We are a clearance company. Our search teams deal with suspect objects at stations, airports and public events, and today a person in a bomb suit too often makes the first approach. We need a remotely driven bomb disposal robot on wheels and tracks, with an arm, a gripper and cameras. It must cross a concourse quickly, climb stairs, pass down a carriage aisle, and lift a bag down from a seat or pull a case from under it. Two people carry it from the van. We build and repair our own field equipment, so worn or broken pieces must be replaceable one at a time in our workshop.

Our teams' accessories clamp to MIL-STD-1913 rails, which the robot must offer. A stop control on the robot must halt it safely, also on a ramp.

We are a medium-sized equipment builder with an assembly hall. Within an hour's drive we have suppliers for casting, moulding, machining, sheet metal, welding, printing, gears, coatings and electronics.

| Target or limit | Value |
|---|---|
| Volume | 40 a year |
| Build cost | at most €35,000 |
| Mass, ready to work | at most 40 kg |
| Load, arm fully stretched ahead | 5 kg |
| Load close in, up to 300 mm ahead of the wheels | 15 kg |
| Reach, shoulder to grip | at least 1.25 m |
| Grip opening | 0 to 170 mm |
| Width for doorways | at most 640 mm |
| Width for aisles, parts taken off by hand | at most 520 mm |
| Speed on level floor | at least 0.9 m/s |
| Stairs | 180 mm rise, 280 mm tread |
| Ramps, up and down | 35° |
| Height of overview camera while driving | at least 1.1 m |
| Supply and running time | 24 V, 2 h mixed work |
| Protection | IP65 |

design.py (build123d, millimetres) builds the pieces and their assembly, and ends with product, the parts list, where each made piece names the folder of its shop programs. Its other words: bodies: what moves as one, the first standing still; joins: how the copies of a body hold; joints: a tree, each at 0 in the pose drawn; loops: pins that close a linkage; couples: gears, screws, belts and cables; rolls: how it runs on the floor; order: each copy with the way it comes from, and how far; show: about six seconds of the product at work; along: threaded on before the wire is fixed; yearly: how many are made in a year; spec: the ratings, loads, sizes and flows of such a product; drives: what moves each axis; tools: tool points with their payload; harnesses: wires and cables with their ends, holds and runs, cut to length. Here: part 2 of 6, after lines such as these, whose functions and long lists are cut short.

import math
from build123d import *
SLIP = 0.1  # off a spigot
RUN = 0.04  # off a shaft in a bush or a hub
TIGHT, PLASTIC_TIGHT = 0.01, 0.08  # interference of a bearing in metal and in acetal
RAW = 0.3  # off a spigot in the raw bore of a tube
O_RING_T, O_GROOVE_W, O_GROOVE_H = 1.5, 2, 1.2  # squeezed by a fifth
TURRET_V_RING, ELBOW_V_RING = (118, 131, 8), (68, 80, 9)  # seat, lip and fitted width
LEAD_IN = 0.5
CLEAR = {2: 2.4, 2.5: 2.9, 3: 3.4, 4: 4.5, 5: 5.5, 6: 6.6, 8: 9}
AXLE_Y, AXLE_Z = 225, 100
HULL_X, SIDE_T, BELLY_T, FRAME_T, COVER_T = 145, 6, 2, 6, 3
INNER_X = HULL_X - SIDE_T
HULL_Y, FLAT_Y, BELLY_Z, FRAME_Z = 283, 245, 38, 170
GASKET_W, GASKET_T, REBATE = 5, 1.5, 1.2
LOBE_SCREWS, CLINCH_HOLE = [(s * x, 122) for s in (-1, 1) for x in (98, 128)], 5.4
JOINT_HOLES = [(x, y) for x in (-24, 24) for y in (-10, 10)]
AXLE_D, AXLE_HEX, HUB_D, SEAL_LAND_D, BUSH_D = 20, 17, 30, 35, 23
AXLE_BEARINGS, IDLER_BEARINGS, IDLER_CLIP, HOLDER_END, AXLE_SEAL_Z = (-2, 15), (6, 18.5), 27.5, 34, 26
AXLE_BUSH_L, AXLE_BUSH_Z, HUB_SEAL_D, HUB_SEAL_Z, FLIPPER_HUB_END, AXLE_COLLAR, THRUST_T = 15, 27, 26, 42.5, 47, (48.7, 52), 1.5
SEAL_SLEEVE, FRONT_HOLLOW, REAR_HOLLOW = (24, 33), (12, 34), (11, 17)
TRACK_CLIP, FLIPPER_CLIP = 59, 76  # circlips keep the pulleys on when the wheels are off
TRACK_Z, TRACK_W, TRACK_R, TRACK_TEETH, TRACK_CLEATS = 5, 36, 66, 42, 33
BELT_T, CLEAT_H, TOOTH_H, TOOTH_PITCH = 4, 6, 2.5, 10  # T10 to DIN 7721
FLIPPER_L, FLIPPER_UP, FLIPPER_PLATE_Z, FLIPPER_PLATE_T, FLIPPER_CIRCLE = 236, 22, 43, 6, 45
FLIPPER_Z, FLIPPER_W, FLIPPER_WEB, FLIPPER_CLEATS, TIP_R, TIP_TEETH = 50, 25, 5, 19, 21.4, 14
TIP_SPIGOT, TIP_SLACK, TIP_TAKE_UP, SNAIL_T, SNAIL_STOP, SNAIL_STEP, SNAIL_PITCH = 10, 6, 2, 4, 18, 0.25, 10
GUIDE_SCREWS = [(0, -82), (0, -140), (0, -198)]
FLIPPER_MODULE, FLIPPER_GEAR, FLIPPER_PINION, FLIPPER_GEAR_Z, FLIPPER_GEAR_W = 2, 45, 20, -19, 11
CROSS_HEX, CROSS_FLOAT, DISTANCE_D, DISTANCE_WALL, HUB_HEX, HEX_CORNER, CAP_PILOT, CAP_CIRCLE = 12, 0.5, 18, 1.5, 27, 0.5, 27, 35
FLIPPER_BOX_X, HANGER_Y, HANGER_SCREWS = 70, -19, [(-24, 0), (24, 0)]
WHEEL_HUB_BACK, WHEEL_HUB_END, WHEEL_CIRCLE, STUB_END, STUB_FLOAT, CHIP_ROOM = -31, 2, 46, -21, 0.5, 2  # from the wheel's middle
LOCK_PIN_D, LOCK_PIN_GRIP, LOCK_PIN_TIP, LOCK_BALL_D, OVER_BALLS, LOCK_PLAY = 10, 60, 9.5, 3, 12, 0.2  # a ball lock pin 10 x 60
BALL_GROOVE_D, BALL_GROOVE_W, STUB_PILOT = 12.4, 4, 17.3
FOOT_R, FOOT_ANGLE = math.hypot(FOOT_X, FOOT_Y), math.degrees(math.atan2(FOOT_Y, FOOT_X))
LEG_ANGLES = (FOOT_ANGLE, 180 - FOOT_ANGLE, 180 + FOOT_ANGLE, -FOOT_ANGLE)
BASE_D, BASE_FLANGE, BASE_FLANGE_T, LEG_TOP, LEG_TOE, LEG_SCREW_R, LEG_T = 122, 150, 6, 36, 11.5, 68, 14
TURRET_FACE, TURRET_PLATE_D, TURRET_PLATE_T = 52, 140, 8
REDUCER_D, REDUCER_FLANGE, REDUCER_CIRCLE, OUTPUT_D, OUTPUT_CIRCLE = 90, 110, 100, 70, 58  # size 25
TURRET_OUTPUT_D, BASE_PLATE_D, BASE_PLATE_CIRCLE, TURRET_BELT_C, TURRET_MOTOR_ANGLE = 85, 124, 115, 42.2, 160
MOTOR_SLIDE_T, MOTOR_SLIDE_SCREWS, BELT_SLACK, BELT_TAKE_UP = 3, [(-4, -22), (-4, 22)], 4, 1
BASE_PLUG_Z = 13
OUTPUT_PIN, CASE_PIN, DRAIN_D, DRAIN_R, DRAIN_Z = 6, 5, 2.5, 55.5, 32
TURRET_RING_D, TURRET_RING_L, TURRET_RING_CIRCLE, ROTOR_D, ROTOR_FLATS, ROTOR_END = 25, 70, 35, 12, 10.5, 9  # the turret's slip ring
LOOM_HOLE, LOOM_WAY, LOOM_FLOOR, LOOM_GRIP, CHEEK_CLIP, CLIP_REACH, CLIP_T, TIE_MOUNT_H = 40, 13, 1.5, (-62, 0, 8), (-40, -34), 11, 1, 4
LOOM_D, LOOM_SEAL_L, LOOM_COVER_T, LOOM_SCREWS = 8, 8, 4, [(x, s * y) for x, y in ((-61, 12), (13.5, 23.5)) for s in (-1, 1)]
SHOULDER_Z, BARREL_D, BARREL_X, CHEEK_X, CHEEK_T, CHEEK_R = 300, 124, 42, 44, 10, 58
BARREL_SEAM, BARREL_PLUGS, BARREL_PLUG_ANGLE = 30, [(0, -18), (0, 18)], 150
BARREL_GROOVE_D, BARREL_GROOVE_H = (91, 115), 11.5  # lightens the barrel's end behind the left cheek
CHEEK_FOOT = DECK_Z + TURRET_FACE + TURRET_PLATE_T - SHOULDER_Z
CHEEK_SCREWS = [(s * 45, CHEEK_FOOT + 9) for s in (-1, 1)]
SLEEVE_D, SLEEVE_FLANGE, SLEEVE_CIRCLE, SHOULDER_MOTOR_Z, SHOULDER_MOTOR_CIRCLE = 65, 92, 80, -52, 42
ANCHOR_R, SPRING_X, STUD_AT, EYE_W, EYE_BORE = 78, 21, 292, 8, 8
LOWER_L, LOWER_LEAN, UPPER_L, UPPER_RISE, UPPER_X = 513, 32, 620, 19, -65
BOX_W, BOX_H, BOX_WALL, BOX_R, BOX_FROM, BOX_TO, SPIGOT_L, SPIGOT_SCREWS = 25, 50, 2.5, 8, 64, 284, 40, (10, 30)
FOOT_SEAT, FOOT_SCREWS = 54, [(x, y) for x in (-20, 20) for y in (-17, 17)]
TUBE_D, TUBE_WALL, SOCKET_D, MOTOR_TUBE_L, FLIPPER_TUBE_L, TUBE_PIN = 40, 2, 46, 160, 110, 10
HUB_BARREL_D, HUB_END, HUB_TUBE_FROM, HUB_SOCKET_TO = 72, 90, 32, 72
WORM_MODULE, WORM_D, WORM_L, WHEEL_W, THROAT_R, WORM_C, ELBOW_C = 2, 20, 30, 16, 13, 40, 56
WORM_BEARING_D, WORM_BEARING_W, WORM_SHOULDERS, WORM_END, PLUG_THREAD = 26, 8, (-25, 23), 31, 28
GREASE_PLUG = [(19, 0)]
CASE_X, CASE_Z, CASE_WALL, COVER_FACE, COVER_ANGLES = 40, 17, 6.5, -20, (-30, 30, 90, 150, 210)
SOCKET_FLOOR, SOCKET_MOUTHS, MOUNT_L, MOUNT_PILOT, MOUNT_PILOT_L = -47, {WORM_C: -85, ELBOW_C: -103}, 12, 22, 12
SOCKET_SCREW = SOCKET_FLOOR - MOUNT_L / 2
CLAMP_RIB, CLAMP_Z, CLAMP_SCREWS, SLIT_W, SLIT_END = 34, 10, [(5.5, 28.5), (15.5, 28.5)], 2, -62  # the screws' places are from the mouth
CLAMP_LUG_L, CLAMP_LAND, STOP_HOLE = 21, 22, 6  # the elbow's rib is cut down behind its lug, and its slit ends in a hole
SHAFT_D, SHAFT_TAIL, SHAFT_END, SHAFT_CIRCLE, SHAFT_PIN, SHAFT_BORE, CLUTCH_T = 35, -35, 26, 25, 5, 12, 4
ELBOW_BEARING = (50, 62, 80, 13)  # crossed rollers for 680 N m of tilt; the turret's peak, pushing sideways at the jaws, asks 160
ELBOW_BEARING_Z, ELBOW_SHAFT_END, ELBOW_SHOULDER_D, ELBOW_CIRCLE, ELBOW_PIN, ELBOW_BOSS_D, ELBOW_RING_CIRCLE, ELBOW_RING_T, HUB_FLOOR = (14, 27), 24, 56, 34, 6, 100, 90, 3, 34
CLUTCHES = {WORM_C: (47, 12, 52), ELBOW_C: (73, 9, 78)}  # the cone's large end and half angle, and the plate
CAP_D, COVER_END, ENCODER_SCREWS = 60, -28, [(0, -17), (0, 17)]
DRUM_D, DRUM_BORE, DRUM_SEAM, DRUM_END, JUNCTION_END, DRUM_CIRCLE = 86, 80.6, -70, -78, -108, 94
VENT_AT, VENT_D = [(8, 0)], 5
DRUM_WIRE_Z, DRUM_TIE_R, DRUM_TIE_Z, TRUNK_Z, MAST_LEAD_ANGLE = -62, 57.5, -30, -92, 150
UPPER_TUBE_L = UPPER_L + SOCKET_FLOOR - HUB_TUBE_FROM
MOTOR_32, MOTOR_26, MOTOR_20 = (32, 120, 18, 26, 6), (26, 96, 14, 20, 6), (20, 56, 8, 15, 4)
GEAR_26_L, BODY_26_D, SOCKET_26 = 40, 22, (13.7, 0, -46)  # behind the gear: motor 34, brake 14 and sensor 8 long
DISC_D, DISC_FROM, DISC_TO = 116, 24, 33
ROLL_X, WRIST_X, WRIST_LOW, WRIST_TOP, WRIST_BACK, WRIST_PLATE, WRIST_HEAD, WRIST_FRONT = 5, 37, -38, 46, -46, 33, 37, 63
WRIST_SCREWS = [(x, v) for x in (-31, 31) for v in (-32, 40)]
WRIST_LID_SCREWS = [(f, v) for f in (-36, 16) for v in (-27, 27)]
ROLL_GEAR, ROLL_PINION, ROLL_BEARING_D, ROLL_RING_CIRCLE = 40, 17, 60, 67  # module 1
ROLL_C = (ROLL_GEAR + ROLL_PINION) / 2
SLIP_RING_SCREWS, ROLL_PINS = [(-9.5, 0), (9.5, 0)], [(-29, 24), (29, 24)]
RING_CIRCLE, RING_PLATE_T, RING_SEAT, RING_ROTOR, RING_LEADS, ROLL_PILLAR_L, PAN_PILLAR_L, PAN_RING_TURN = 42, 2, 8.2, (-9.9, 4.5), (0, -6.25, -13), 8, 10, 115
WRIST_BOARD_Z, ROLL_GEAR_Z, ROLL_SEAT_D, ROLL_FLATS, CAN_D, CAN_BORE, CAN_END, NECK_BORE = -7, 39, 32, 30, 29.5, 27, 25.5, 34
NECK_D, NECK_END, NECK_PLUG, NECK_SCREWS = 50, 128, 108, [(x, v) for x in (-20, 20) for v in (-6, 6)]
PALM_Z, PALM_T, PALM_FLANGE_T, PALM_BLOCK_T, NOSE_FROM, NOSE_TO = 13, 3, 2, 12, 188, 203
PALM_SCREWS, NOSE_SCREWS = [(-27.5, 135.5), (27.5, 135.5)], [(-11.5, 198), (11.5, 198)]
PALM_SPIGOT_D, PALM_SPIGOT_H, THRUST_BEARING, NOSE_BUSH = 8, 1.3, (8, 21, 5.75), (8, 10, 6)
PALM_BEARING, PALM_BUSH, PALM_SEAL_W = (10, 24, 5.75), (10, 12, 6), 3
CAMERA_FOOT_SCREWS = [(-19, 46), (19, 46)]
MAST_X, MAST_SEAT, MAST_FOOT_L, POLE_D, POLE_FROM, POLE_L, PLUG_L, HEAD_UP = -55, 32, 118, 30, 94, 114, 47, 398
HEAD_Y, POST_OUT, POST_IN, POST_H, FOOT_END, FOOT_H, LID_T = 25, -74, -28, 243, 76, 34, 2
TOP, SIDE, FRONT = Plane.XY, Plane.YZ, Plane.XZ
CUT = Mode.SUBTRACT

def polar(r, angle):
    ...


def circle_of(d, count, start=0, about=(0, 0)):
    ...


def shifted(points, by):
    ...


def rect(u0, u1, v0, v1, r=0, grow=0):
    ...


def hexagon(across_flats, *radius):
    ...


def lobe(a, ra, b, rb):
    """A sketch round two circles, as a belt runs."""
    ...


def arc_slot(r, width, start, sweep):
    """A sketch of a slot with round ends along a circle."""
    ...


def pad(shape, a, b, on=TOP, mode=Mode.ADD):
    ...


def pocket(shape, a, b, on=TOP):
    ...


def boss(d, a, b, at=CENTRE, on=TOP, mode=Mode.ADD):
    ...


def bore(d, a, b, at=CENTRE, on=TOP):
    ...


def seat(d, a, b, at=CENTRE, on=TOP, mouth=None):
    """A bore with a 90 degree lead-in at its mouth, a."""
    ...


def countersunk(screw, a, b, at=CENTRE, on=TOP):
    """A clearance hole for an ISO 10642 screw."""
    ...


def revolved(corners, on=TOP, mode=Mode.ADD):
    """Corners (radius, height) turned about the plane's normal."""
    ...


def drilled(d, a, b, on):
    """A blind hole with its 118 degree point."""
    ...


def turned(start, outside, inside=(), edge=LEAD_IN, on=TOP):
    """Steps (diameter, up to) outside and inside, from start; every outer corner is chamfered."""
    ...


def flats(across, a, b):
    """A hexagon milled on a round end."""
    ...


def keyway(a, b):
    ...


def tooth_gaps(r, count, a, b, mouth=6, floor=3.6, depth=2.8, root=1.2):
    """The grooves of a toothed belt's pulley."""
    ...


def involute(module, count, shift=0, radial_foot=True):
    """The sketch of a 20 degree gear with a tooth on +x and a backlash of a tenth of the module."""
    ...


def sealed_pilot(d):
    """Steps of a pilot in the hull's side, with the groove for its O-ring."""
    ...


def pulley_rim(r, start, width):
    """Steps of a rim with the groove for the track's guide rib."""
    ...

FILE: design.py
def make_idler_pulley():
    end = TRACK_Z + TRACK_W
    with BuildPart() as pulley:
        turned(TRACK_Z, pulley_rim(TRACK_R, TRACK_Z, TRACK_W), [(72 - PLASTIC_TIGHT, IDLER_BEARINGS[0] + 9), (67, IDLER_BEARINGS[1]), (72 - PLASTIC_TIGHT, end)])
        tooth_gaps(TRACK_R, TRACK_TEETH, TRACK_Z, end)
        bore(19, TRACK_Z, end, circle_of(99, 14))
        for z in (TRACK_Z, end - 7):  # lightening
            revolved(rect(39.5, 59.5, z, z + 7), mode=CUT)
    return pulley.part


def make_flipper_pulley():
    """It has the track pulley's teeth, so that both tracks run at one speed."""
    web, end = FLIPPER_Z + FLIPPER_WEB, FLIPPER_Z + FLIPPER_W
    with BuildPart() as pulley:
        turned(FLIPPER_Z, pulley_rim(TRACK_R, FLIPPER_Z, FLIPPER_W) + [(HUB_D, FLIPPER_CLIP)], [(HUB_D + 2, AXLE_COLLAR[1]), (AXLE_D, FLIPPER_CLIP)])
        revolved(rect(17, TRACK_R - 6, web, end), mode=CUT)
        tooth_gaps(TRACK_R, TRACK_TEETH, FLIPPER_Z, end)
        bore(32, FLIPPER_Z, web, circle_of(78, 6, 30))
        keyway(FLIPPER_Z, FLIPPER_CLIP)
    return pulley.part


def make_flipper_hub():
    with BuildPart() as hub:
        turned(FLIPPER_GEAR_Z, [(HUB_D, SEAL_SLEEVE[1]), (SEAL_LAND_D, 36), (54.5, FLIPPER_PLATE_Z), (32 - SLIP, FLIPPER_HUB_END)], [(BUSH_D, HUB_SEAL_Z), (HUB_SEAL_D, FLIPPER_HUB_END)])
        flats(HUB_HEX - RUN, FLIPPER_GEAR_Z, AXLE_BEARINGS[0])
        bore(5, 36, FLIPPER_PLATE_Z, circle_of(FLIPPER_CIRCLE, 6))
    return hub.part


def make_flipper_gear():
    with BuildPart() as gear:
        pad(involute(FLIPPER_MODULE, FLIPPER_GEAR), 0, FLIPPER_GEAR_W)
        boss(35, FLIPPER_GEAR_W, AXLE_BEARINGS[0] - FLIPPER_GEAR_Z)
        pocket(hexagon(HUB_HEX, HEX_CORNER), 0, 20)
        revolved(rect(19, 38.5, 3, FLIPPER_GEAR_W), mode=CUT)
        bore(14, 0, 3, circle_of(58, 8, 22.5))
    return gear.part


def make_flipper_pinion():
    with BuildPart() as pinion:
        pad(involute(FLIPPER_MODULE, FLIPPER_PINION), 0, FLIPPER_GEAR_W)
        pocket(hexagon(CROSS_HEX + SLIP, HEX_CORNER), 0, FLIPPER_GEAR_W)
    return pinion.part


def make_cross_shaft():
    """Hexagon bar without grooves: 310 MPa when the clutch slips with all load on one flipper. Its shoulders leave room for the welded hull's width"""
    half = [(14, HULL_X + FLIPPER_GEAR_Z + FLIPPER_GEAR_W), (11.8, INNER_X - CROSS_FLOAT), (10 - RUN, HULL_X)]
    with BuildPart() as shaft:
        turned(-HULL_X, [(d, -z) for (d, _), (_, z) in zip(half[:0:-1], half[-2::-1])] + half, edge=0.3)
        pad(hexagon(CROSS_HEX), -HULL_X, HULL_X, mode=Mode.INTERSECT)
    return shaft.part


def make_pinion_spacer():
    with BuildPart() as spacer:
        turned(0, [(14, 2 - CROSS_FLOAT)], [(12, 2 - CROSS_FLOAT)], edge=0)
    return spacer.part


def distance_tube(length):
    """Keeps a pinion and the worm box apart on the cross shaft"""
    with BuildPart() as tube:
        boss(DISTANCE_D, 0, length - RAW)
        bore(DISTANCE_D - 2 * DISTANCE_WALL, 0, length)
    return tube.part


def make_left_distance_tube():
    return distance_tube(HULL_X + FLIPPER_GEAR_Z + FLIPPER_BOX_X + SHAFT_TAIL)


def make_right_distance_tube():
    return distance_tube(HULL_X + FLIPPER_GEAR_Z - FLIPPER_BOX_X - SHAFT_END)


def make_tube_hanger():
    """Takes the reaction of the flippers' worm box"""
    top = FRAME_Z - FRAME_T - AXLE_Z - WORM_C
    with BuildPart() as hanger:
        pad([(-29, top), (-29, -25, 20), (29, -25, 20), (29, top)], -5, 5)
        seat(TUBE_D + SLIP, 5, -5)
        bore(4, -top, 13 - top, HANGER_SCREWS, FRONT)
    return hanger.part


SNAIL_DOWEL = (0, SNAIL_STOP - FLIPPER_L)


def make_flipper_plate():
    """Solid from the hub to the guide, where side loads at the tip bend it most."""
    slot = TIP_SPIGOT / 2 + SLIP
    with BuildPart() as plate:
        pad(lobe((0, 0), TRACK_R - 2, (0, -FLIPPER_L), TIP_R - 2), 0, FLIPPER_PLATE_T)
        bore(32, 0, FLIPPER_PLATE_T)
        bore(28, 0, FLIPPER_PLATE_T, circle_of(88, 8, 22.5)[:4])
        for a, ra, b, rb in ((-110, 22, -112, 22), (-167, 20, -174, 17)):
            pocket(lobe((0, a), ra, (0, b), rb), 0, FLIPPER_PLATE_T)
        pocket(lobe((0, TIP_SLACK - FLIPPER_L), slot, (0, -TIP_TAKE_UP - FLIPPER_L), slot), 0, FLIPPER_PLATE_T)  # gives the track 12 of slack, or takes up 4
        bore(6, 0, FLIPPER_PLATE_T, [SNAIL_DOWEL])
        bore(CLEAR[5], 0, FLIPPER_PLATE_T, GUIDE_SCREWS)
        countersunk(5, FLIPPER_PLATE_T, 0, circle_of(FLIPPER_CIRCLE, 6, 30))
    return plate.part


def make_flipper_guide():
    """Backs both runs of the flipper's track."""
    lean = math.asin((TRACK_R - TIP_R) / FLIPPER_L)
    half = [((TRACK_R - TOOTH_H - 0.2 + y * math.sin(lean)) / math.cos(lean), y, 4) for y in (-75, -205)]
    with BuildPart() as guide:
        pad(half + [(-x, y, r) for x, y, r in half[::-1]], 0, 22)
        pocket([(41, -89, 9), (32.5, -133, 9), (-32.5, -133, 9), (-41, -89, 9)], 0, 22)
        pocket([(30, -147, 9), (21.5, -191, 9), (-21.5, -191, 9), (-30, -147, 9)], 0, 22)
        bore(5, 0, 22, GUIDE_SCREWS)
    return guide.part


def make_tip_pin():
    """Its spigot slides in the flipper plate's slot, and carries the snail cam"""
    with BuildPart() as pin:
        turned(RAW - FLIPPER_PLATE_T - SNAIL_T, [(TIP_SPIGOT - SLIP, 0), (20, 3), (13.5, 4), (10, 23)], [(6, 3.5), (0, 12), (5, 23)], edge=0.3)
    return pin.part


def make_snail_cam():
    """Turned with a pin spanner, it pushes the tip pin outward. One of its notches then sits on the plate's dowel, which takes the track's pull"""
    steps = range(-round(TIP_SLACK / SNAIL_STEP), round(TIP_TAKE_UP / SNAIL_STEP) + 1)
    notches = [polar(SNAIL_STOP + k * SNAIL_STEP, 90 + k * SNAIL_PITCH) for k in steps]
    heel = 90 + (steps[-1] + 1.5) * SNAIL_PITCH
    with BuildPart() as cam:
        pad(notches + [polar(SNAIL_STOP + TIP_TAKE_UP - 2, heel), polar(SNAIL_STOP - TIP_SLACK - 3, heel)], 0, SNAIL_T)
        for notch in notches:
            bore(6, 0, SNAIL_T, [notch])
        bore(TIP_SPIGOT + SLIP, 0, SNAIL_T)
        bore(5, 0, SNAIL_T, [polar(10.8, 150)])
    return cam.part


def make_tip_roller():
    with BuildPart() as roller:
        turned(1, pulley_rim(TIP_R, 1, FLIPPER_W), [(22 - PLASTIC_TIGHT, 10), (18, 17), (22 - PLASTIC_TIGHT, 1 + FLIPPER_W)])
        tooth_gaps(TIP_R, TIP_TEETH, 1, 1 + FLIPPER_W)
    return roller.part


def make_wheel_hub():
    socket = STUB_END + STUB_FLOAT
    with BuildPart() as hub:
        turned(WHEEL_HUB_BACK, [(28, -11), (56, -3), (32 - SLIP, WHEEL_HUB_END)], [(STUB_PILOT, socket + CHIP_ROOM), (LOCK_PIN_D, WHEEL_HUB_END)])
        pocket(hexagon(AXLE_HEX, HEX_CORNER), WHEEL_HUB_BACK, socket)
        bore(5, -11, -3, circle_of(WHEEL_CIRCLE, 5, 36))
    return hub.part


# ---------------------------------------------------------------- turret and shoulder
LEG_SCREWS = [polar(LEG_SCREW_R, angle) for angle in LEG_ANGLES]
TURRET_MOTOR_PLANE = Plane((*polar(TURRET_BELT_C, TURRET_MOTOR_ANGLE), 0), x_dir=(*polar(1, TURRET_MOTOR_ANGLE), 0))
BASE_PLATE_SCREWS = circle_of(BASE_PLATE_CIRCLE, 4, TURRET_MOTOR_ANGLE + 45)
TURRET_RING_SCREWS = circle_of(TURRET_RING_CIRCLE, 3, TURRET_MOTOR_ANGLE + 60)


def make_turret_base():
    """A V-ring on its top step shuts the cup round the reducer, an O-ring seals the reducer's pilot, and the cup drains to both sides."""
    top, (seal_d, _, seal_w) = LEG_TOP + BASE_FLANGE_T, TURRET_V_RING
    with BuildPart() as base:
        turned(0, [(BASE_D, REBATE), (BASE_FLANGE, BASE_FLANGE_T), (BASE_D, LEG_TOP), (BASE_FLANGE, top), (BASE_D, TURRET_FACE - 1 - seal_w), (seal_d, TURRET_FACE - 2)],
               [(108, 20), (REDUCER_D, LEG_TOP - O_GROOVE_W), (REDUCER_D + 2 * O_GROOVE_H, LEG_TOP), (REDUCER_FLANGE + 4, TURRET_FACE - 2)], edge=1)
        bore(4, LEG_TOP - 12, LEG_TOP, circle_of(REDUCER_CIRCLE, 8))
        for s in (-1, 1):
            bore(DRAIN_D, DRAIN_Z, LEG_TOP, [(s * DRAIN_R, 0)])
            bore(DRAIN_D + 1, s * (DRAIN_R - 1.5), s * BASE_D, [(0, DRAIN_Z)], SIDE)
        bore(3, 0, 9, BASE_PLATE_SCREWS)
        bore(5, 50, BASE_D / 2, [(0, BASE_PLUG_Z)], FRONT)  # the port for the hull's leak test
        bore(10, BASE_D / 2 - 1, BASE_D / 2, [(0, BASE_PLUG_Z)], FRONT)
        bore(CLEAR[5], LEG_TOP, top, LEG_SCREWS)
        countersunk(5, REBATE, BASE_FLANGE_T, LEG_SCREWS)
    return base.part


def make_turret_gasket():
    """Squeezed by a fifth when the legs seat"""
    with BuildPart() as seal:
        boss(BASE_FLANGE - 1, 0, GASKET_T)
        bore(BASE_D + 0.5, 0, GASKET_T)
    return seal.part


def make_base_leg():
    root, toe = BASE_D / 2 + 1, FOOT_R + 9
    with BuildPart() as leg:
        pad([(root, BASE_FLANGE_T), (104, BASE_FLANGE_T, 8), (114, 0, 2), (toe, 0), (toe, LEG_TOE, 3), (FOOT_R - 10, LEG_TOE, 8), (80, LEG_TOP, 4), (root, LEG_TOP)], -LEG_T / 2, LEG_T / 2, FRONT)
        bore(13, -LEG_T / 2, LEG_T / 2, [(85, 18)], FRONT)
        bore(5, BASE_FLANGE_T, LEG_TOP, [(LEG_SCREW_R, 0)])
        bore(CLEAR[6], 0, LEG_TOE, [(FOOT_R, 0)])
    return leg.part


def make_turret_motor_plate():
    with BuildPart() as plate:
        boss(BASE_PLATE_D, 0, COVER_T)
        bore(16, 0, COVER_T)
        bore(3, 0, COVER_T, TURRET_RING_SCREWS)
        pocket(lobe((-BELT_SLACK, 0), 9.5, (BELT_TAKE_UP, 0), 9.5), 0, COVER_T, TURRET_MOTOR_PLANE)
        bore(CLINCH_HOLE, 0, COVER_T, MOTOR_SLIDE_SCREWS, TURRET_MOTOR_PLANE)
        bore(CLEAR[3], 0, COVER_T, BASE_PLATE_SCREWS)
    return plate.part


def make_motor_slide():
    """Carries the turret's motor: pushed inward, the pinion enters the slack belt; drawn outward, it tensions it"""
    with BuildPart() as slide:
        pad(rect(-15, 15, -28, 28, 8), 0, MOTOR_SLIDE_T)
        bore(MOTOR_32[2], 0, MOTOR_SLIDE_T)
        countersunk(3, MOTOR_SLIDE_T, 0, circle_of(MOTOR_32[3], 4, 45))
        for x, y in MOTOR_SLIDE_SCREWS:
            pocket(lobe((x - BELT_TAKE_UP, y), CLEAR[4] / 2, (x + BELT_SLACK, y), CLEAR[4] / 2), 0, MOTOR_SLIDE_T)
    return slide.part


def make_cable_tube():
    """Bonded into the turret plate, it keeps the loom off the reducer's fast shaft, and turns the slip ring's rotor by two flats"""
    r, floor, top, flat = LOOM_HOLE / 2, TURRET_FACE + LOOM_FLOOR, TURRET_FACE + 6, ROTOR_FLATS / 2 + RAW
    with BuildPart() as tube:
        revolved([(6.5, 1), (8, 1), (8, 35), (r + 1.5, TURRET_FACE - 3), (r + 1.5, TURRET_FACE), (r - RAW / 2, TURRET_FACE), (r - RAW / 2, top),
                  (r - 2, top), (r - 2, TURRET_FACE - 4), (6.5, 36)])
        for s in (-1, 1):
            pad([(s * flat, -4), (s * 6.7, -4), (s * 6.7, 4), (s * flat, 4)], 1, ROTOR_END - 1)
        pocket(rect(-LOOM_HOLE, 0, -LOOM_WAY / 2, LOOM_WAY / 2), floor, top)
    return tube.part


def make_turret_plate():
    with BuildPart() as plate:
        boss(TURRET_PLATE_D, -1, TURRET_PLATE_T)
        for y, _ in CHEEK_SCREWS:
            for s in (-1, 1):
                pad(rect(s * 19, s * CHEEK_X, y - 8, y + 8, 2), TURRET_PLATE_T, 24.5)
        seat(TURRET_OUTPUT_D, -1, 0)
        bore(3, -1, TURRET_PLATE_T, LOOM_SCREWS)
        seat(LOOM_HOLE, TURRET_PLATE_T, -1)
        pocket(rect(-TURRET_PLATE_D / 2, 0, -LOOM_WAY / 2, LOOM_WAY / 2), LOOM_FLOOR, TURRET_PLATE_T)  # the loom's way
        countersunk(6, TURRET_PLATE_T, 0, circle_of(OUTPUT_CIRCLE, 6, 30))
        for s in (-1, 1):
            bore(8, s * CHEEK_X, s * (CHEEK_X - 21), [(y, v - CHEEK_FOOT + TURRET_PLATE_T) for y, v in CHEEK_SCREWS], SIDE)
    return plate.part

def make_loom_cover():
    """Screwed down over the laid loom, it shuts the way into the hull, and its hood squeezes the split seal"""
    grip, _, middle = LOOM_GRIP
    top, half, near, far = TURRET_PLATE_T + LOOM_COVER_T, LOOM_WAY / 2, grip + LOOM_SEAL_L / 2, grip - LOOM_SEAL_L / 2
    with BuildPart() as cover:
        boss(47, TURRET_PLATE_T, top)
        pad(rect(far, 0, -half - 3, half + 3), TURRET_PLATE_T, top)
        boss(10, TURRET_PLATE_T, top, LOOM_SCREWS)
        pad(rect(far - 2, near + 14, -half - 2, half + 2, 2), TURRET_PLATE_T, middle + half + 2)
        bore(LOOM_HOLE, TURRET_PLATE_T, top - 1.5)
        pocket(rect(near, 0, -half, half), TURRET_PLATE_T, top - 1.5)
        pocket(rect(far - 2, near + 12, 1 - half, half - 1), TURRET_PLATE_T, middle + half - 1)
        pocket(rect(far, near, -half, half), TURRET_PLATE_T, middle + half)
        bore(CLEAR[3], TURRET_PLATE_T, top, LOOM_SCREWS)
    return cover.part


# Dowels carry the shoulder's torque through both flanges of its reducer: at 204 N m they shear with 83 and 52 MPa
OUTPUT_PINS, CASE_PINS = circle_of(OUTPUT_CIRCLE, 3), circle_of(REDUCER_CIRCLE, 4, 67.5)


def cheek_blank():
    """Round about the shoulder's axis, with a horn for the gas spring."""
    boss(2 * CHEEK_R, 0, CHEEK_T)
    pad([(-CHEEK_R, 0), (-CHEEK_R, CHEEK_FOOT, 6), (CHEEK_R, CHEEK_FOOT, 6), (CHEEK_R, 0)], 0, CHEEK_T)
    pad(lobe((0, 0), CHEEK_R, (0, ANCHOR_R), 9), 0, CHEEK_T)
    bore(CLEAR[8], 0, CHEEK_T, CHEEK_SCREWS)
    bore(CLEAR[5], 0, CHEEK_T, [(0, ANCHOR_R)])


def make_right_cheek():
    with BuildPart() as cheek:
        cheek_blank()
        seat(REDUCER_D, 0, CHEEK_T)
        bore(4, 0, CHEEK_T, circle_of(REDUCER_CIRCLE, 8))
        bore(3, 0, CHEEK_T, circle_of(REDUCER_CIRCLE + 4, 4, 22.5))
        bore(CASE_PIN, 0, CHEEK_T, CASE_PINS)
    return cheek.part


def make_left_cheek():
    with BuildPart() as cheek:
        cheek_blank()
        seat(SLEEVE_D + RUN, CHEEK_T, 0)
        bore(4, 0, CHEEK_T, circle_of(SLEEVE_CIRCLE, 4, 45))
        pocket(rect(-24, 24, CHEEK_FOOT - 15, CHEEK_FOOT + 16, 10), 0, CHEEK_T)  # the loom's way
        bore(3, 0, CHEEK_T, [CHEEK_CLIP])
    return cheek.part


def make_reducer_cap():
    with BuildPart() as cap:
        revolved([(45.5, 0), (56, 0), (56, 2.5), (48.5, 2.5), (48.5, 13, 4), (0, 13), (0, 11), (45.5, 11)])
        bore(CLEAR[3], 0, 2.5, circle_of(REDUCER_CIRCLE + 4, 4, 22.5))
    return cap.part


def make_motor_sleeve():
    """Carries the shoulder's motor inside the barrel, and the barrel's second bearing"""
    with BuildPart() as sleeve:
        turned(SHOULDER_MOTOR_Z - 5, [(58, -13), (SLEEVE_D, CHEEK_T), (SLEEVE_FLANGE, CHEEK_T + 3)], [(28, SHOULDER_MOTOR_Z), (53, -4), (59, CHEEK_T + 3)])
        countersunk(5, SHOULDER_MOTOR_Z - 5, SHOULDER_MOTOR_Z, circle_of(SHOULDER_MOTOR_CIRCLE, 4, 45))
        bore(CLEAR[4], CHEEK_T, CHEEK_T + 3, circle_of(SLEEVE_CIRCLE, 4, 45))
    return sleeve.part


def make_motor_cap():
    with BuildPart() as cap:
        revolved([(31, 0), (SLEEVE_FLANGE / 2, 0), (SLEEVE_FLANGE / 2, 3), (34, 3), (34, 31, 6), (8, 31), (8, 29), (28, 29), (31, 26)])
        bore(CLEAR[4], 0, 3, circle_of(SLEEVE_CIRCLE, 4, 45))
    return cap.part


BARREL_FACE = SIDE.rotated((0, 0, BARREL_PLUG_ANGLE))


def make_shoulder_barrel():
    """z along the axis, the link on +y."""
    r, ring = BARREL_D / 2, (85 - TIGHT) / 2
    with BuildPart() as barrel:
        revolved([(15, 20), (40, 20), (40, -32), (ring, -32), (ring, LEAD_IN - BARREL_X), (ring + LEAD_IN, -BARREL_X), (r, -BARREL_X, 7), (r, BARREL_X, 4.5),
                  (56.5, BARREL_X), (56.5, 29.5), (OUTPUT_D / 2 + LEAD_IN, 29.5), (OUTPUT_D / 2, 29), (OUTPUT_D / 2, 28), (15, 28)])
        pocket(rect(-r, r, -27 - SLIP, 27 + SLIP), -FOOT_SEAT, -r, FRONT)
        bore(6, -FOOT_SEAT, 14.5 - FOOT_SEAT, [(y, x) for x, y in FOOT_SCREWS], FRONT)
        bore(CLEAR[6], 20, 28, circle_of(OUTPUT_CIRCLE, 6, 30))
        bore(OUTPUT_PIN + RUN / 2, 20, 28, OUTPUT_PINS)
        for k in range(3):  # lightening
            pocket(arc_slot(49.25, 13.5, 130 + 100 * k, 80), 29.5, -28)
        revolved(rect(*(d / 2 for d in BARREL_GROOVE_D), -BARREL_X, BARREL_GROOVE_H - BARREL_X), mode=CUT)
        for s in (-1, 1):
            revolved(rect(r - 0.6, r, s * BARREL_SEAM - 0.5, s * BARREL_SEAM + 0.5), mode=CUT)
        bore(4, 52, r, BARREL_PLUGS, BARREL_FACE)  # blanked seats for accessories
        bore(8, r - 2, r, BARREL_PLUGS, BARREL_FACE)
    return barrel.part


def box_spigot(root, way):
    """Fills the flat tube's end, with two tapped holes on each narrow side."""
    w, h = BOX_W / 2 - BOX_WALL - RAW / 2, BOX_H / 2 - BOX_WALL - RAW / 2
    pad(rect(-w, w, -h, h, BOX_R - BOX_WALL), root, root + way * SPIGOT_L)
    bore(14, root + way * SPIGOT_L, root + way * 3)
    bore(6, -h, h, [(0, root + way * z) for z in SPIGOT_SCREWS], FRONT)


def make_link_foot():
    with BuildPart() as foot:
        pad(rect(-27, 27, -BOX_H / 2, BOX_H / 2, 5), 0, BOX_FROM - FOOT_SEAT)
        box_spigot(BOX_FROM - FOOT_SEAT, 1)
        bore(CLEAR[6], 0, 10, FOOT_SCREWS)
        bore(11, 6, 10, FOOT_SCREWS)
    return foot.part


def make_lower_tube():
    length = BOX_TO - BOX_FROM
    section = (-BOX_W / 2, BOX_W / 2, -BOX_H / 2, BOX_H / 2)
    with BuildPart() as tube:
        pad(rect(*section, BOX_R), 0, length)
        pocket(rect(*section, BOX_R - BOX_WALL, -BOX_WALL), 0, length)
        bore(CLEAR[6], -BOX_H, BOX_H, [(0, z) for at in SPIGOT_SCREWS for z in (at, length - at)], FRONT)
    return tube.part


COLLAR_AT = LOWER_L + SOCKET_FLOOR - MOTOR_TUBE_L


def make_link_collar():
    """Joins the flat tube to the round one, and carries the gas springs' studs."""
    root = BOX_TO - COLLAR_AT
    with BuildPart() as collar:
        boss(SOCKET_D, -6, 32)
        pad(rect(-BOX_W / 2, BOX_W / 2, -BOX_H / 2, BOX_H / 2, BOX_R), root, -6)
        box_spigot(root, -1)
        seat(TUBE_D + SLIP, 32, 0)
        bore(5, -BOX_W, BOX_W, [(0, STUD_AT - COLLAR_AT)], SIDE)
        bore(4, -SOCKET_D, SOCKET_D, [(0, TUBE_PIN - 5)], SIDE)
        bore(8, 0, -SOCKET_D, [(0, TUBE_PIN + 2)], FRONT)  # the elbow motor's leads
    return collar.part


EYE_FROM, EYE_TO = SPRING_X - EYE_W / 2 - 0.2, SPRING_X + EYE_W / 2 + 0.2


def make_anchor_stud():
    with BuildPart() as stud:
        turned(EYE_FROM, [(EYE_BORE - RUN, EYE_TO), (14, CHEEK_X)], [(5, CHEEK_X)], edge=0.3)
    return stud.part


def make_spring_stud():
    with BuildPart() as stud:
        turned(BOX_W / 2, [(12, EYE_FROM), (EYE_BORE - RUN, EYE_TO)], [(5.2, EYE_TO)], edge=0.3)
    return stud.part


# ---------------------------------------------------------------- worm boxes
DRUM_SCREWS, ELBOW_RING_SCREWS = circle_of(DRUM_CIRCLE, 3), circle_of(ELBOW_RING_CIRCLE, 8, 22.5)


def cover_screws(centres):
    return [polar(centres - CASE_WALL / 2, angle) for angle in COVER_ANGLES]


def gear_housing(c):
    """c: the centres. Its socket is slit, and two screws clamp it on the tube. The elbow's carries the arm, so it is longer and slit only lengthwise."""
    axis, r, mouth = [(-c, 0)], SOCKET_D / 2, SOCKET_MOUTHS[c]
    belly = [(CASE_X, CASE_X - c * math.sqrt(2), 6.5), (c, c - c * math.sqrt(2), 45)] if c > CASE_X else []
    with BuildSketch() as socket:
        Circle(r)
        Rectangle(CLAMP_RIB, 2 * CLAMP_Z, align=(Align.MIN, Align.CENTER))
        fillet(socket.vertices().filter_by_position(Axis.X, 1, r - 1), 5.5)
    with BuildPart() as housing:
        pad([(-c, -c), (CASE_X, -c), *belly, (c, c, c), (-c, c, c)], -CASE_Z, CASE_Z)
        boss(2 * CASE_Z, -CASE_X, CASE_X, axis, SIDE)
        pad(Pos(-c, 0) * socket.sketch, mouth, -CASE_X, SIDE)
        seat(2 * (c - CASE_WALL), -CASE_Z, 11)
        if c == ELBOW_C:
            pad(rect(-c, -CASE_X, -c, 15.5 - c), -r, r)
            boss(ELBOW_BOSS_D, CASE_Z, ELBOW_BEARING_Z[1])
            seat(ELBOW_BEARING[2] - TIGHT, *ELBOW_BEARING_Z[::-1])
            bore(74, 11, ELBOW_BEARING_Z[0])
            bore(4, ELBOW_BEARING_Z[1], ELBOW_BEARING_Z[1] - 11, ELBOW_RING_SCREWS)
        else:
            boss(58, CASE_Z, r)
            seat(47 - TIGHT, 11, 18.5)
            seat(42, r, 18.5)
        seat(TUBE_D + SLIP, mouth, SOCKET_FLOOR, axis, SIDE)
        bore(MOUNT_PILOT, SOCKET_FLOOR, 0, axis, SIDE)
        bore(WORM_BEARING_D - TIGHT, WORM_SHOULDERS[0] - WORM_BEARING_W, CASE_X, axis, SIDE)
        bore(PLUG_THREAD, WORM_END, CASE_X, axis, SIDE)
        bore(CLEAR[5], -r, r, [(SOCKET_SCREW, -c)])
        for s in (-1, 1):
            bore(10, s * (r - 1), s * SOCKET_D, [(SOCKET_SCREW, -c)])
        bore(3, -CASE_Z, 10 - CASE_Z, cover_screws(c))
        bore(5, c, c + CASE_Z, GREASE_PLUG, FRONT)
        bore(10, c + CASE_Z - 0.8, c + CASE_Z, GREASE_PLUG, FRONT)
        bore(CLEAR[5], 0, CLAMP_Z, shifted(CLAMP_SCREWS, (mouth, -c)))
        bore(5, -CLAMP_Z, 0, shifted(CLAMP_SCREWS, (mouth, -c)))
        pocket(rect(mouth, SLIT_END, -c, CLAMP_RIB - c), -SLIT_W / 2, SLIT_W / 2)
        if c == ELBOW_C:
            pocket(rect(mouth + CLAMP_LUG_L, -c, CLAMP_LAND - c, 0, 5.5), -CASE_Z, CASE_Z)
            bore(STOP_HOLE, c - CLAMP_RIB, c + r, [(SLIT_END, 0)], FRONT)
        else:
            pocket(rect(SLIT_END - SLIT_W, SLIT_END, -c, CLAMP_RIB - c), -SOCKET_D, SOCKET_D)
    return housing.part


def make_worm_housing():
    return gear_housing(WORM_C)


def make_elbow_housing():
    return gear_housing(ELBOW_C)


def make_elbow_ring():
    """Clamps the crossed roller bearing's outer ring; the V-ring runs on its hard-anodised face"""
    with BuildPart() as ring:
        boss(ELBOW_BOSS_D, 0, ELBOW_RING_T)
        bore(ELBOW_V_RING[0] + 3, 0, ELBOW_RING_T)
        bore(CLEAR[4], 0, ELBOW_RING_T, ELBOW_RING_SCREWS)
    return ring.part


def gear_cover(c):
    turned(COVER_END, [(CAP_D, COVER_FACE), (2 * c, -CASE_Z), (2 * (c - CASE_WALL) - RUN, 2 - CASE_Z)], [(23, -26), (26 - TIGHT, -21), (44, 2 - CASE_Z)])
    bore(CLEAR[3], COVER_FACE, -CASE_Z, cover_screws(c))
    bore(3, COVER_END, COVER_END + 10, JOINT_HOLES)
    bore(2.5, COVER_END, -21, ENCODER_SCREWS)


def make_worm_cover():
    with BuildPart() as cover:
        gear_cover(WORM_C)
    return cover.part


def make_elbow_cover():
    with BuildPart() as cover:
        gear_cover(ELBOW_C)
        bore(3, COVER_FACE, 0, DRUM_SCREWS)
    return cover.part


def make_encoder_cap():
    with BuildPart() as cap:
        revolved([(0, -22), (CAP_D / 2, -22, 1), (CAP_D / 2, -8), (29, -8), (29, -5), (CAP_D / 2, -5), (CAP_D / 2, 0), (22, 0), (22, -20), (0, -20)])
        bore(CLEAR[3], -22, 0, JOINT_HOLES)
        bore(9, 0, -CAP_D, [(0, -15)], SIDE)
    return cap.part


def make_worm_plug():
    """M28 x 1; it preloads the worm's bearings."""
    with BuildPart() as plug:
        turned(0, [(WORM_BEARING_D - 0.2, 3.5), (PLUG_THREAD, 10)], [(21, 2), (0, 10)])
        for at in circle_of(16, 6):
            drilled(2.5, 10, 6, Plane((*at, 0)))
    return plug.part


def make_motor_mount():
    """Its spigot centres the gearmotor in the bore behind the worm's bearings; the tube clears it"""
    end = MOUNT_L + MOUNT_PILOT_L
    with BuildPart() as mount:
        turned(0, [(TUBE_D - 2 * (TUBE_WALL + RAW), MOUNT_L), (MOUNT_PILOT - RUN / 2, end)], [(MOTOR_32[2], end)], edge=0.3)
        bore(CLEAR[3], 0, MOUNT_L, circle_of(MOTOR_32[3], 4, 45))
        bore(6, 7, end, circle_of(MOTOR_32[3], 4, 45))
        bore(5, -TUBE_D, TUBE_D, [(0, MOUNT_L / 2)], FRONT)
    return mount.part


def cone_r(centres, z):
    large, angle, _ = CLUTCHES[centres]
    return large / 2 - (WHEEL_W / 2 - z) * math.tan(math.radians(angle))


def clutch_shaft(c, inside, output=((38, 11.5), (SHAFT_D, SHAFT_END))):
    """Encoder and bearing seat, M20 x 1, a hexagon for the clutch plate, the cone that carries the wheel, and the output"""
    small, large = 1 - WHEEL_W / 2, WHEEL_W / 2
    turned(SHAFT_TAIL, [(17, -21), (20, -14), (18.4, -11.7), (HUB_D - RUN, small), *output], [(inside, output[-1][1])], edge=0.3)
    revolved([(10, small), (cone_r(c, small), small), (cone_r(c, large), large), (cone_r(c, large), 10), (10, 10)])
    flats(HUB_HEX - RUN, -11.7, -7.5)


def make_output_shaft():
    with BuildPart() as shaft:
        clutch_shaft(WORM_C, SHAFT_BORE)
        bore(4, SHAFT_END, SHAFT_END - 12, circle_of(SHAFT_CIRCLE, 6))
        bore(SHAFT_PIN, SHAFT_END, SHAFT_END - 8, circle_of(SHAFT_CIRCLE, 3, 30))
    return shaft.part


def make_elbow_shaft():
    with BuildPart() as shaft:
        clutch_shaft(ELBOW_C, SHAFT_BORE, ((ELBOW_SHOULDER_D, ELBOW_BEARING_Z[0]), (ELBOW_BEARING[0], ELBOW_SHAFT_END)))
        bore(5, ELBOW_SHAFT_END, ELBOW_SHAFT_END - 14, circle_of(ELBOW_CIRCLE, 6))
        bore(ELBOW_PIN, ELBOW_SHAFT_END, ELBOW_SHAFT_END - 8, circle_of(ELBOW_CIRCLE, 3, 30))
        bore(11, -WHEEL_W, WHEEL_W / 2 - 1, circle_of(52, 12, 15))
    return shaft.part


def make_flipper_sleeve():
    with BuildPart() as sleeve:
        clutch_shaft(WORM_C, CROSS_HEX + SLIP)
        bore(14.2, SHAFT_TAIL, 0)
        pocket(hexagon(CROSS_HEX + SLIP), 0, SHAFT_END)
    return sleeve.part


def clutch_plate(c):
    with BuildPart() as plate:
        boss(CLUTCHES[c][2], 0, CLUTCH_T)
        pocket(hexagon(HUB_HEX + 0.2), 0, CLUTCH_T)
    return plate.part


def make_clutch_plate():
    return clutch_plate(WORM_C)


def make_elbow_clutch_plate():
    return clutch_plate(ELBOW_C)


def link_tube(length):
    """z = 0 is the end that lies in a worm box."""
    boss(TUBE_D, -length, 0)
    bore(TUBE_D - 2 * TUBE_WALL, -length, 0)
    bore(CLEAR[5], -TUBE_D, TUBE_D, [(0, SOCKET_SCREW - SOCKET_FLOOR)], FRONT)


def make_flipper_tube():
    with BuildPart() as tube:
        link_tube(FLIPPER_TUBE_L)
    return tube.part


def make_motor_tube():
    with BuildPart() as tube:
        link_tube(MOTOR_TUBE_L)
        bore(4, -TUBE_D, TUBE_D, [(0, TUBE_PIN - 5 - MOTOR_TUBE_L)], FRONT)
        bore(8, 0, TUBE_D, [(0, TUBE_PIN + 2 - MOTOR_TUBE_L)], SIDE)
    return tube.part


LOOM_EXIT = -215  # where the loom leaves the upper tube


def make_upper_tube():
    with BuildPart() as tube:
        link_tube(UPPER_TUBE_L)
        bore(4, -TUBE_D, TUBE_D, [(0, 2 * TUBE_PIN - UPPER_TUBE_L)], FRONT)
        bore(12, 0, TUBE_D, [(0, LOOM_EXIT - SOCKET_FLOOR)], SIDE)
    return tube.part


MAST_PLANE = Plane((0, 0, -MAST_X), x_dir=(0, 0, 1), z_dir=(*polar(1, 90 - UPPER_RISE), 0))


def make_elbow_hub():
    """z along the elbow's axis, the upper tube on +x. Its spigot enters the bearing's inner ring, which it clamps against the shaft's shoulder."""
    tube, face, (neck, _, seal_w) = [(0, -UPPER_X)], ELBOW_BEARING_Z[1], ELBOW_V_RING
    with BuildPart() as hub:
        boss(ELBOW_BEARING[0] - RUN, ELBOW_SHAFT_END + SLIP, face)
        boss(ELBOW_SHOULDER_D, face, face + 1)
        boss(neck, face + 1, HUB_END)
        boss(HUB_BARREL_D, face + ELBOW_RING_T + seal_w, HUB_END)
        pad([(0, -HUB_BARREL_D / 2), (38, -HUB_BARREL_D / 2, 4), (38, 24), polar(HUB_BARREL_D / 2, 70)], -UPPER_X - 25, HUB_END)
        boss(SOCKET_D, 38, HUB_SOCKET_TO, tube, SIDE)
        bore(44, HUB_FLOOR, HUB_END)
        bore(14, ELBOW_SHAFT_END, HUB_END)
        bore(CLEAR[5], ELBOW_SHAFT_END, HUB_END, circle_of(ELBOW_CIRCLE, 6))
        bore(ELBOW_PIN, ELBOW_SHAFT_END, HUB_END, circle_of(ELBOW_CIRCLE, 3, 30))
        bore(3, HUB_END, HUB_END - 9, circle_of(56, 4, 45))
        bore(8.5, HUB_END, HUB_FLOOR + 4, [polar(27.5, 22.5 * k) for k in (5, 7, 8, 9, 11, 12, 13)])  # lightening
        seat(TUBE_D + SLIP, HUB_SOCKET_TO, HUB_TUBE_FROM, tube, SIDE)
        bore(26, 0, HUB_TUBE_FROM, tube, SIDE)
        bore(4, 0, HUB_END, [(HUB_TUBE_FROM + 2 * TUBE_PIN, 0)])
        bore(32.1, MAST_SEAT, HUB_BARREL_D, on=MAST_PLANE)
        bore(8, 0, MAST_SEAT, on=MAST_PLANE)
    return hub.part


def make_hub_lid():
    with BuildPart() as lid:
        boss(HUB_BARREL_D - 4, 0, LID_T)
        bore(CLEAR[3], 0, LID_T, circle_of(56, 4, 45))
    return lid.part


def make_elbow_drum():
    """A sleeve round the elbow's encoder and board; the plugs are reached through its open end."""
    r, bridge = DRUM_D / 2, SIDE.rotated((0, 0, MAST_LEAD_ANGLE))
    with BuildPart() as drum:
        boss(DRUM_D, DRUM_SEAM, COVER_FACE)
        boss(11, COVER_FACE - 3, COVER_FACE, DRUM_SCREWS)
        pad(rect(-2.5, 2.5, DRUM_TIE_Z - 4.5, DRUM_TIE_Z + 4.5), r - 1, DRUM_TIE_R, bridge)  # for a cable tie
        pocket(rect(-2.5, 2.5, DRUM_TIE_Z - 2.5, DRUM_TIE_Z + 2.5), DRUM_TIE_R - 3.5, DRUM_TIE_R - 1.5, bridge)
        bore(DRUM_BORE, DRUM_SEAM, COVER_FACE)
        bore(CLEAR[3], COVER_FACE - 3, COVER_FACE, DRUM_SCREWS)
        for angle in (MAST_LEAD_ANGLE, 180):
            bore(8, r - 8, r, [(0, DRUM_WIRE_Z)], SIDE.rotated((0, 0, angle)))
    return drum.part


def make_drum_lid():
    """The arm's loom enters its junction box."""
    r = DRUM_D / 2
    with BuildPart() as lid:
        revolved([(0, DRUM_END), (r, DRUM_END, 5), (r, DRUM_SEAM - LEAD_IN), (r - LEAD_IN, DRUM_SEAM), (0, DRUM_SEAM)])
        pad(rect(-6, 36, -20, 20, 7), JUNCTION_END, DRUM_END + 3)
        fillet(lid.edges().group_by(Axis.Z)[0], 3)
        boss(DRUM_BORE - 2 * RAW, DRUM_SEAM, DRUM_SEAM + 2.5)
        bore(DRUM_BORE - 3.6, DRUM_END + 3.4, 0)
        pocket(rect(-3.5, 33.5, -17.5, 17.5, 4.5), JUNCTION_END + 3.4, DRUM_END + 4)
        bore(CLEAR[3], JUNCTION_END, 0, JOINT_HOLES)
        bore(12, -10, 0, [(0, TRUNK_Z)], SIDE)
        bore(VENT_D + RAW, JUNCTION_END, DRUM_END, VENT_AT)
    return lid.part


# ---------------------------------------------------------------- wrist and gripper
WRIST_OUTLINE = rect(-WRIST_X, WRIST_X, WRIST_LOW, WRIST_TOP, 6)
DISC_RIM_HOLES = [Plane((0, 0, (DISC_FROM + DISC_TO) / 2), z_dir=(*polar(1, 15 * k), 0)) for k in range(24)]


def make_wrist_disc():
    with BuildPart() as disc:
        turned(DISC_FROM, [(DISC_D, DISC_TO), (18 - SLIP, DISC_TO + 3)], [(SHAFT_D + RUN, SHAFT_END), (SHAFT_BORE, DISC_TO + 3)])
        revolved(rect(28, 50, DISC_FROM, DISC_TO - 3), mode=CUT)  # lightening
        bore(CLEAR[4], DISC_FROM, DISC_TO, circle_of(SHAFT_CIRCLE, 6))
        bore(SHAFT_PIN, DISC_FROM, DISC_TO, circle_of(SHAFT_CIRCLE, 3, 30))
        for plane in DISC_RIM_HOLES:
            drilled(3.5, DISC_D, DISC_D / 2 - 5, plane)
    return disc.part


def make_wrist_box():
    """z forward and y up, like all that lies along the roll axis."""
    tail = WRIST_PLATE - MOTOR_26[1] - 1
    with BuildPart() as box:
        pad(WRIST_OUTLINE, WRIST_BACK, WRIST_PLATE)
        boss(BODY_26_D + 6, tail - 2, WRIST_BACK, [(0, ROLL_C)])  # houses the roll motor's tail
        bore(BODY_26_D + 2, tail, 0, [(0, ROLL_C)])
        pocket(rect(5 - WRIST_X, WRIST_X - 5, WRIST_LOW + 3, WRIST_TOP - 3, 16), WRIST_BACK + 3, WRIST_PLATE)
        pocket(rect(-22, 22, -38, 29.5, 5.5), WRIST_X - 8, WRIST_X, SIDE)
        seat(18, -WRIST_X, 5 - WRIST_X, on=SIDE)
        bore(CLEAR[4], -WRIST_X, 5 - WRIST_X, circle_of(SHAFT_CIRCLE, 6), SIDE)
        bore(SHAFT_PIN, -WRIST_X, 5 - WRIST_X, circle_of(SHAFT_CIRCLE, 3, 90), SIDE)
        bore(3, -WRIST_X, 5 - WRIST_X, [(v, f + WRIST_BOARD_Z) for f, v in JOINT_HOLES], SIDE)
        bore(3, WRIST_X, WRIST_X - 12, [(v, f) for f, v in WRIST_LID_SCREWS], SIDE)
        bore(4, WRIST_PLATE, WRIST_PLATE - 13, WRIST_SCREWS)
        bore(8, WRIST_BACK, WRIST_BACK + 3, [(24, 0)])  # the camera's lead
    return box.part


def make_wrist_lid():
    with BuildPart() as lid:
        pad(rect(-32, 32, -44, 33, 5), 0, LID_T)
        bore(CLEAR[3], 0, LID_T, [(v, f) for f, v in WRIST_LID_SCREWS])
    return lid.part


def make_roll_plate():
    thick = WRIST_HEAD - WRIST_PLATE
    with BuildPart() as plate:
        pad(WRIST_OUTLINE, 0, thick)
        bore(MOTOR_26[2], 0, thick, [(0, ROLL_C)])
        bore(CAN_D + 1.5, 0, thick)
        bore(CLEAR[4], 0, thick, WRIST_SCREWS)
        bore(3, 0, thick, circle_of(RING_CIRCLE, 2))
        bore(4, 0, thick, ROLL_PINS)
        countersunk(3, thick, 0, circle_of(MOTOR_26[3], 4, 45, (0, ROLL_C)))
    return plate.part


def make_slip_ring_plate():
    pillars = circle_of(RING_CIRCLE, 2)
    with BuildPart() as plate:
        for at in pillars:
            pad(lobe((0, 0), 12, at, 3.5), 0, RING_PLATE_T)
        bore(13, 0, RING_PLATE_T)
        bore(2.5, 0, RING_PLATE_T, SLIP_RING_SCREWS)
        bore(CLEAR[3], 0, RING_PLATE_T, pillars)
    return plate.part


def make_roll_head():
    with BuildPart() as head:
        pad(WRIST_OUTLINE, WRIST_HEAD, WRIST_FRONT)
        seat(ROLL_BEARING_D, WRIST_FRONT, WRIST_FRONT - 10)
        bore(54, WRIST_HEAD, WRIST_FRONT)
        pocket(lobe((0, 0), 27, (0, ROLL_C), 12), WRIST_HEAD, WRIST_HEAD + 12)
        bore(CLEAR[4], WRIST_HEAD, WRIST_FRONT, WRIST_SCREWS)
        bore(8, WRIST_FRONT - 4, WRIST_FRONT, WRIST_SCREWS)
        bore(4 + RUN / 2, WRIST_HEAD, WRIST_HEAD + 8, ROLL_PINS)
        bore(3, WRIST_FRONT, WRIST_FRONT - 9, circle_of(ROLL_RING_CIRCLE, 6, 30))
        bore(4, -WRIST_TOP, 12 - WRIST_TOP, CAMERA_FOOT_SCREWS, FRONT)
    return head.part


def make_roll_ring():
    with BuildPart() as ring:
        boss(74, 0, 3)
        bore(54, 0, 3)
        bore(CLEAR[3], 0, 3, circle_of(ROLL_RING_CIRCLE, 6, 30))
    return ring.part


def make_gripper_neck():
    """Runs in the roll bearing, and hides the jaw motor, whose tail reaches back through the roll gear."""
    with BuildPart() as neck:
        turned(CAN_END - 2, [(11, CAN_END), (CAN_D, ROLL_GEAR_Z), (ROLL_SEAT_D - SLIP, ROLL_GEAR_Z + 8), (35, 51.4), (33, WRIST_FRONT - 10), (35, WRIST_FRONT), (42, 67), (NECK_D, NECK_END)],
               [(RING_SEAT, CAN_END + 2), (CAN_BORE, 66), (NECK_BORE, NECK_END)])
        for s in (-1, 1):
            pocket(rect(s * (ROLL_FLATS - SLIP) / 2, s * ROLL_SEAT_D, -ROLL_SEAT_D, ROLL_SEAT_D), ROLL_GEAR_Z, ROLL_GEAR_Z + 8)
        bore(4, NECK_END, NECK_END - 14, NECK_SCREWS)
        bore(4, 0, -NECK_D, [(0, NECK_PLUG)], FRONT)
    return neck.part


def spur_gear(teeth, width, across_flats, corner=0, hub=0):  # module 1
    with BuildPart() as gear:
        pad(involute(1, teeth), 0, width)
        if hub:
            boss(17.5, -hub, 0)
        pocket(hexagon(across_flats, corner), -hub, width)
    return gear.part


def make_roll_gear():  # module 1
    with BuildSketch() as hole:
        Circle(ROLL_SEAT_D / 2)
        Rectangle(ROLL_FLATS, ROLL_SEAT_D, mode=Mode.INTERSECT)
    with BuildPart() as gear:
        pad(involute(1, ROLL_GEAR), 0, 8)
        pocket(hole.sketch, 0, 8)
    return gear.part


def make_roll_pinion():
    return spur_gear(ROLL_PINION, 8, MOTOR_26[4] + SLIP, HEX_CORNER)


def palm_spigots(screws):
    """Round each screw, a spigot sets the palm plate and carries its shear"""
    for s in (-1, 1):
        boss(PALM_SPIGOT_D - RUN, s * PALM_Z, s * (PALM_Z + PALM_SPIGOT_H), screws, FRONT)
        bore(4, s * (PALM_Z + PALM_SPIGOT_H), s * (PALM_Z - 10), screws, FRONT)

def make_palm_block():
    """Shuts the neck with an O-ring on its pilot and a lip seal on the jaw screw, and takes the screw's thrust when the jaws spread."""
    with BuildPart() as block:
        turned(-SIDE_T, [*sealed_pilot(NECK_BORE), (NECK_D, PALM_BLOCK_T)], [(MOTOR_26[0] + 1, 0), (0, PALM_BLOCK_T)])
        for s in (-1, 1):
            pocket(rect(-32, 32, s * PALM_Z, s * NECK_D), PALM_FLANGE_T, PALM_BLOCK_T)
        pad(rect(-32, 32, -PALM_Z, PALM_Z), PALM_FLANGE_T + LEAD_IN, PALM_BLOCK_T)
        bore(MOTOR_26[2], 0, PALM_BLOCK_T - PALM_BUSH[2])
        seat(PALM_BUSH[1], PALM_BLOCK_T, 0)
        bore(CLEAR[3], 0, PALM_BLOCK_T, circle_of(MOTOR_26[3], 4, 45))
        bore(6, PALM_BLOCK_T - 4, PALM_BLOCK_T, circle_of(MOTOR_26[3], 4, 45))
        bore(CLEAR[4], 0, PALM_BLOCK_T, NECK_SCREWS)
        bore(8, 6, PALM_BLOCK_T, NECK_SCREWS)
        palm_spigots(shifted(PALM_SCREWS, (0, -NECK_END)))
    return block.part


def make_nose_block():
    """Takes the jaw screw's thrust when the jaws grip."""
    _, race, deep = THRUST_BEARING
    with BuildPart() as block:
        pad(rect(-16.5, 16.5, -PALM_Z, PALM_Z), 0, NOSE_TO - NOSE_FROM)
        seat(race + SLIP, 0, deep)
        bore(NOSE_BUSH[1], deep, deep + NOSE_BUSH[2] + 0.75)
        palm_spigots(shifted(NOSE_SCREWS, (0, -NOSE_FROM)))
    return block.part
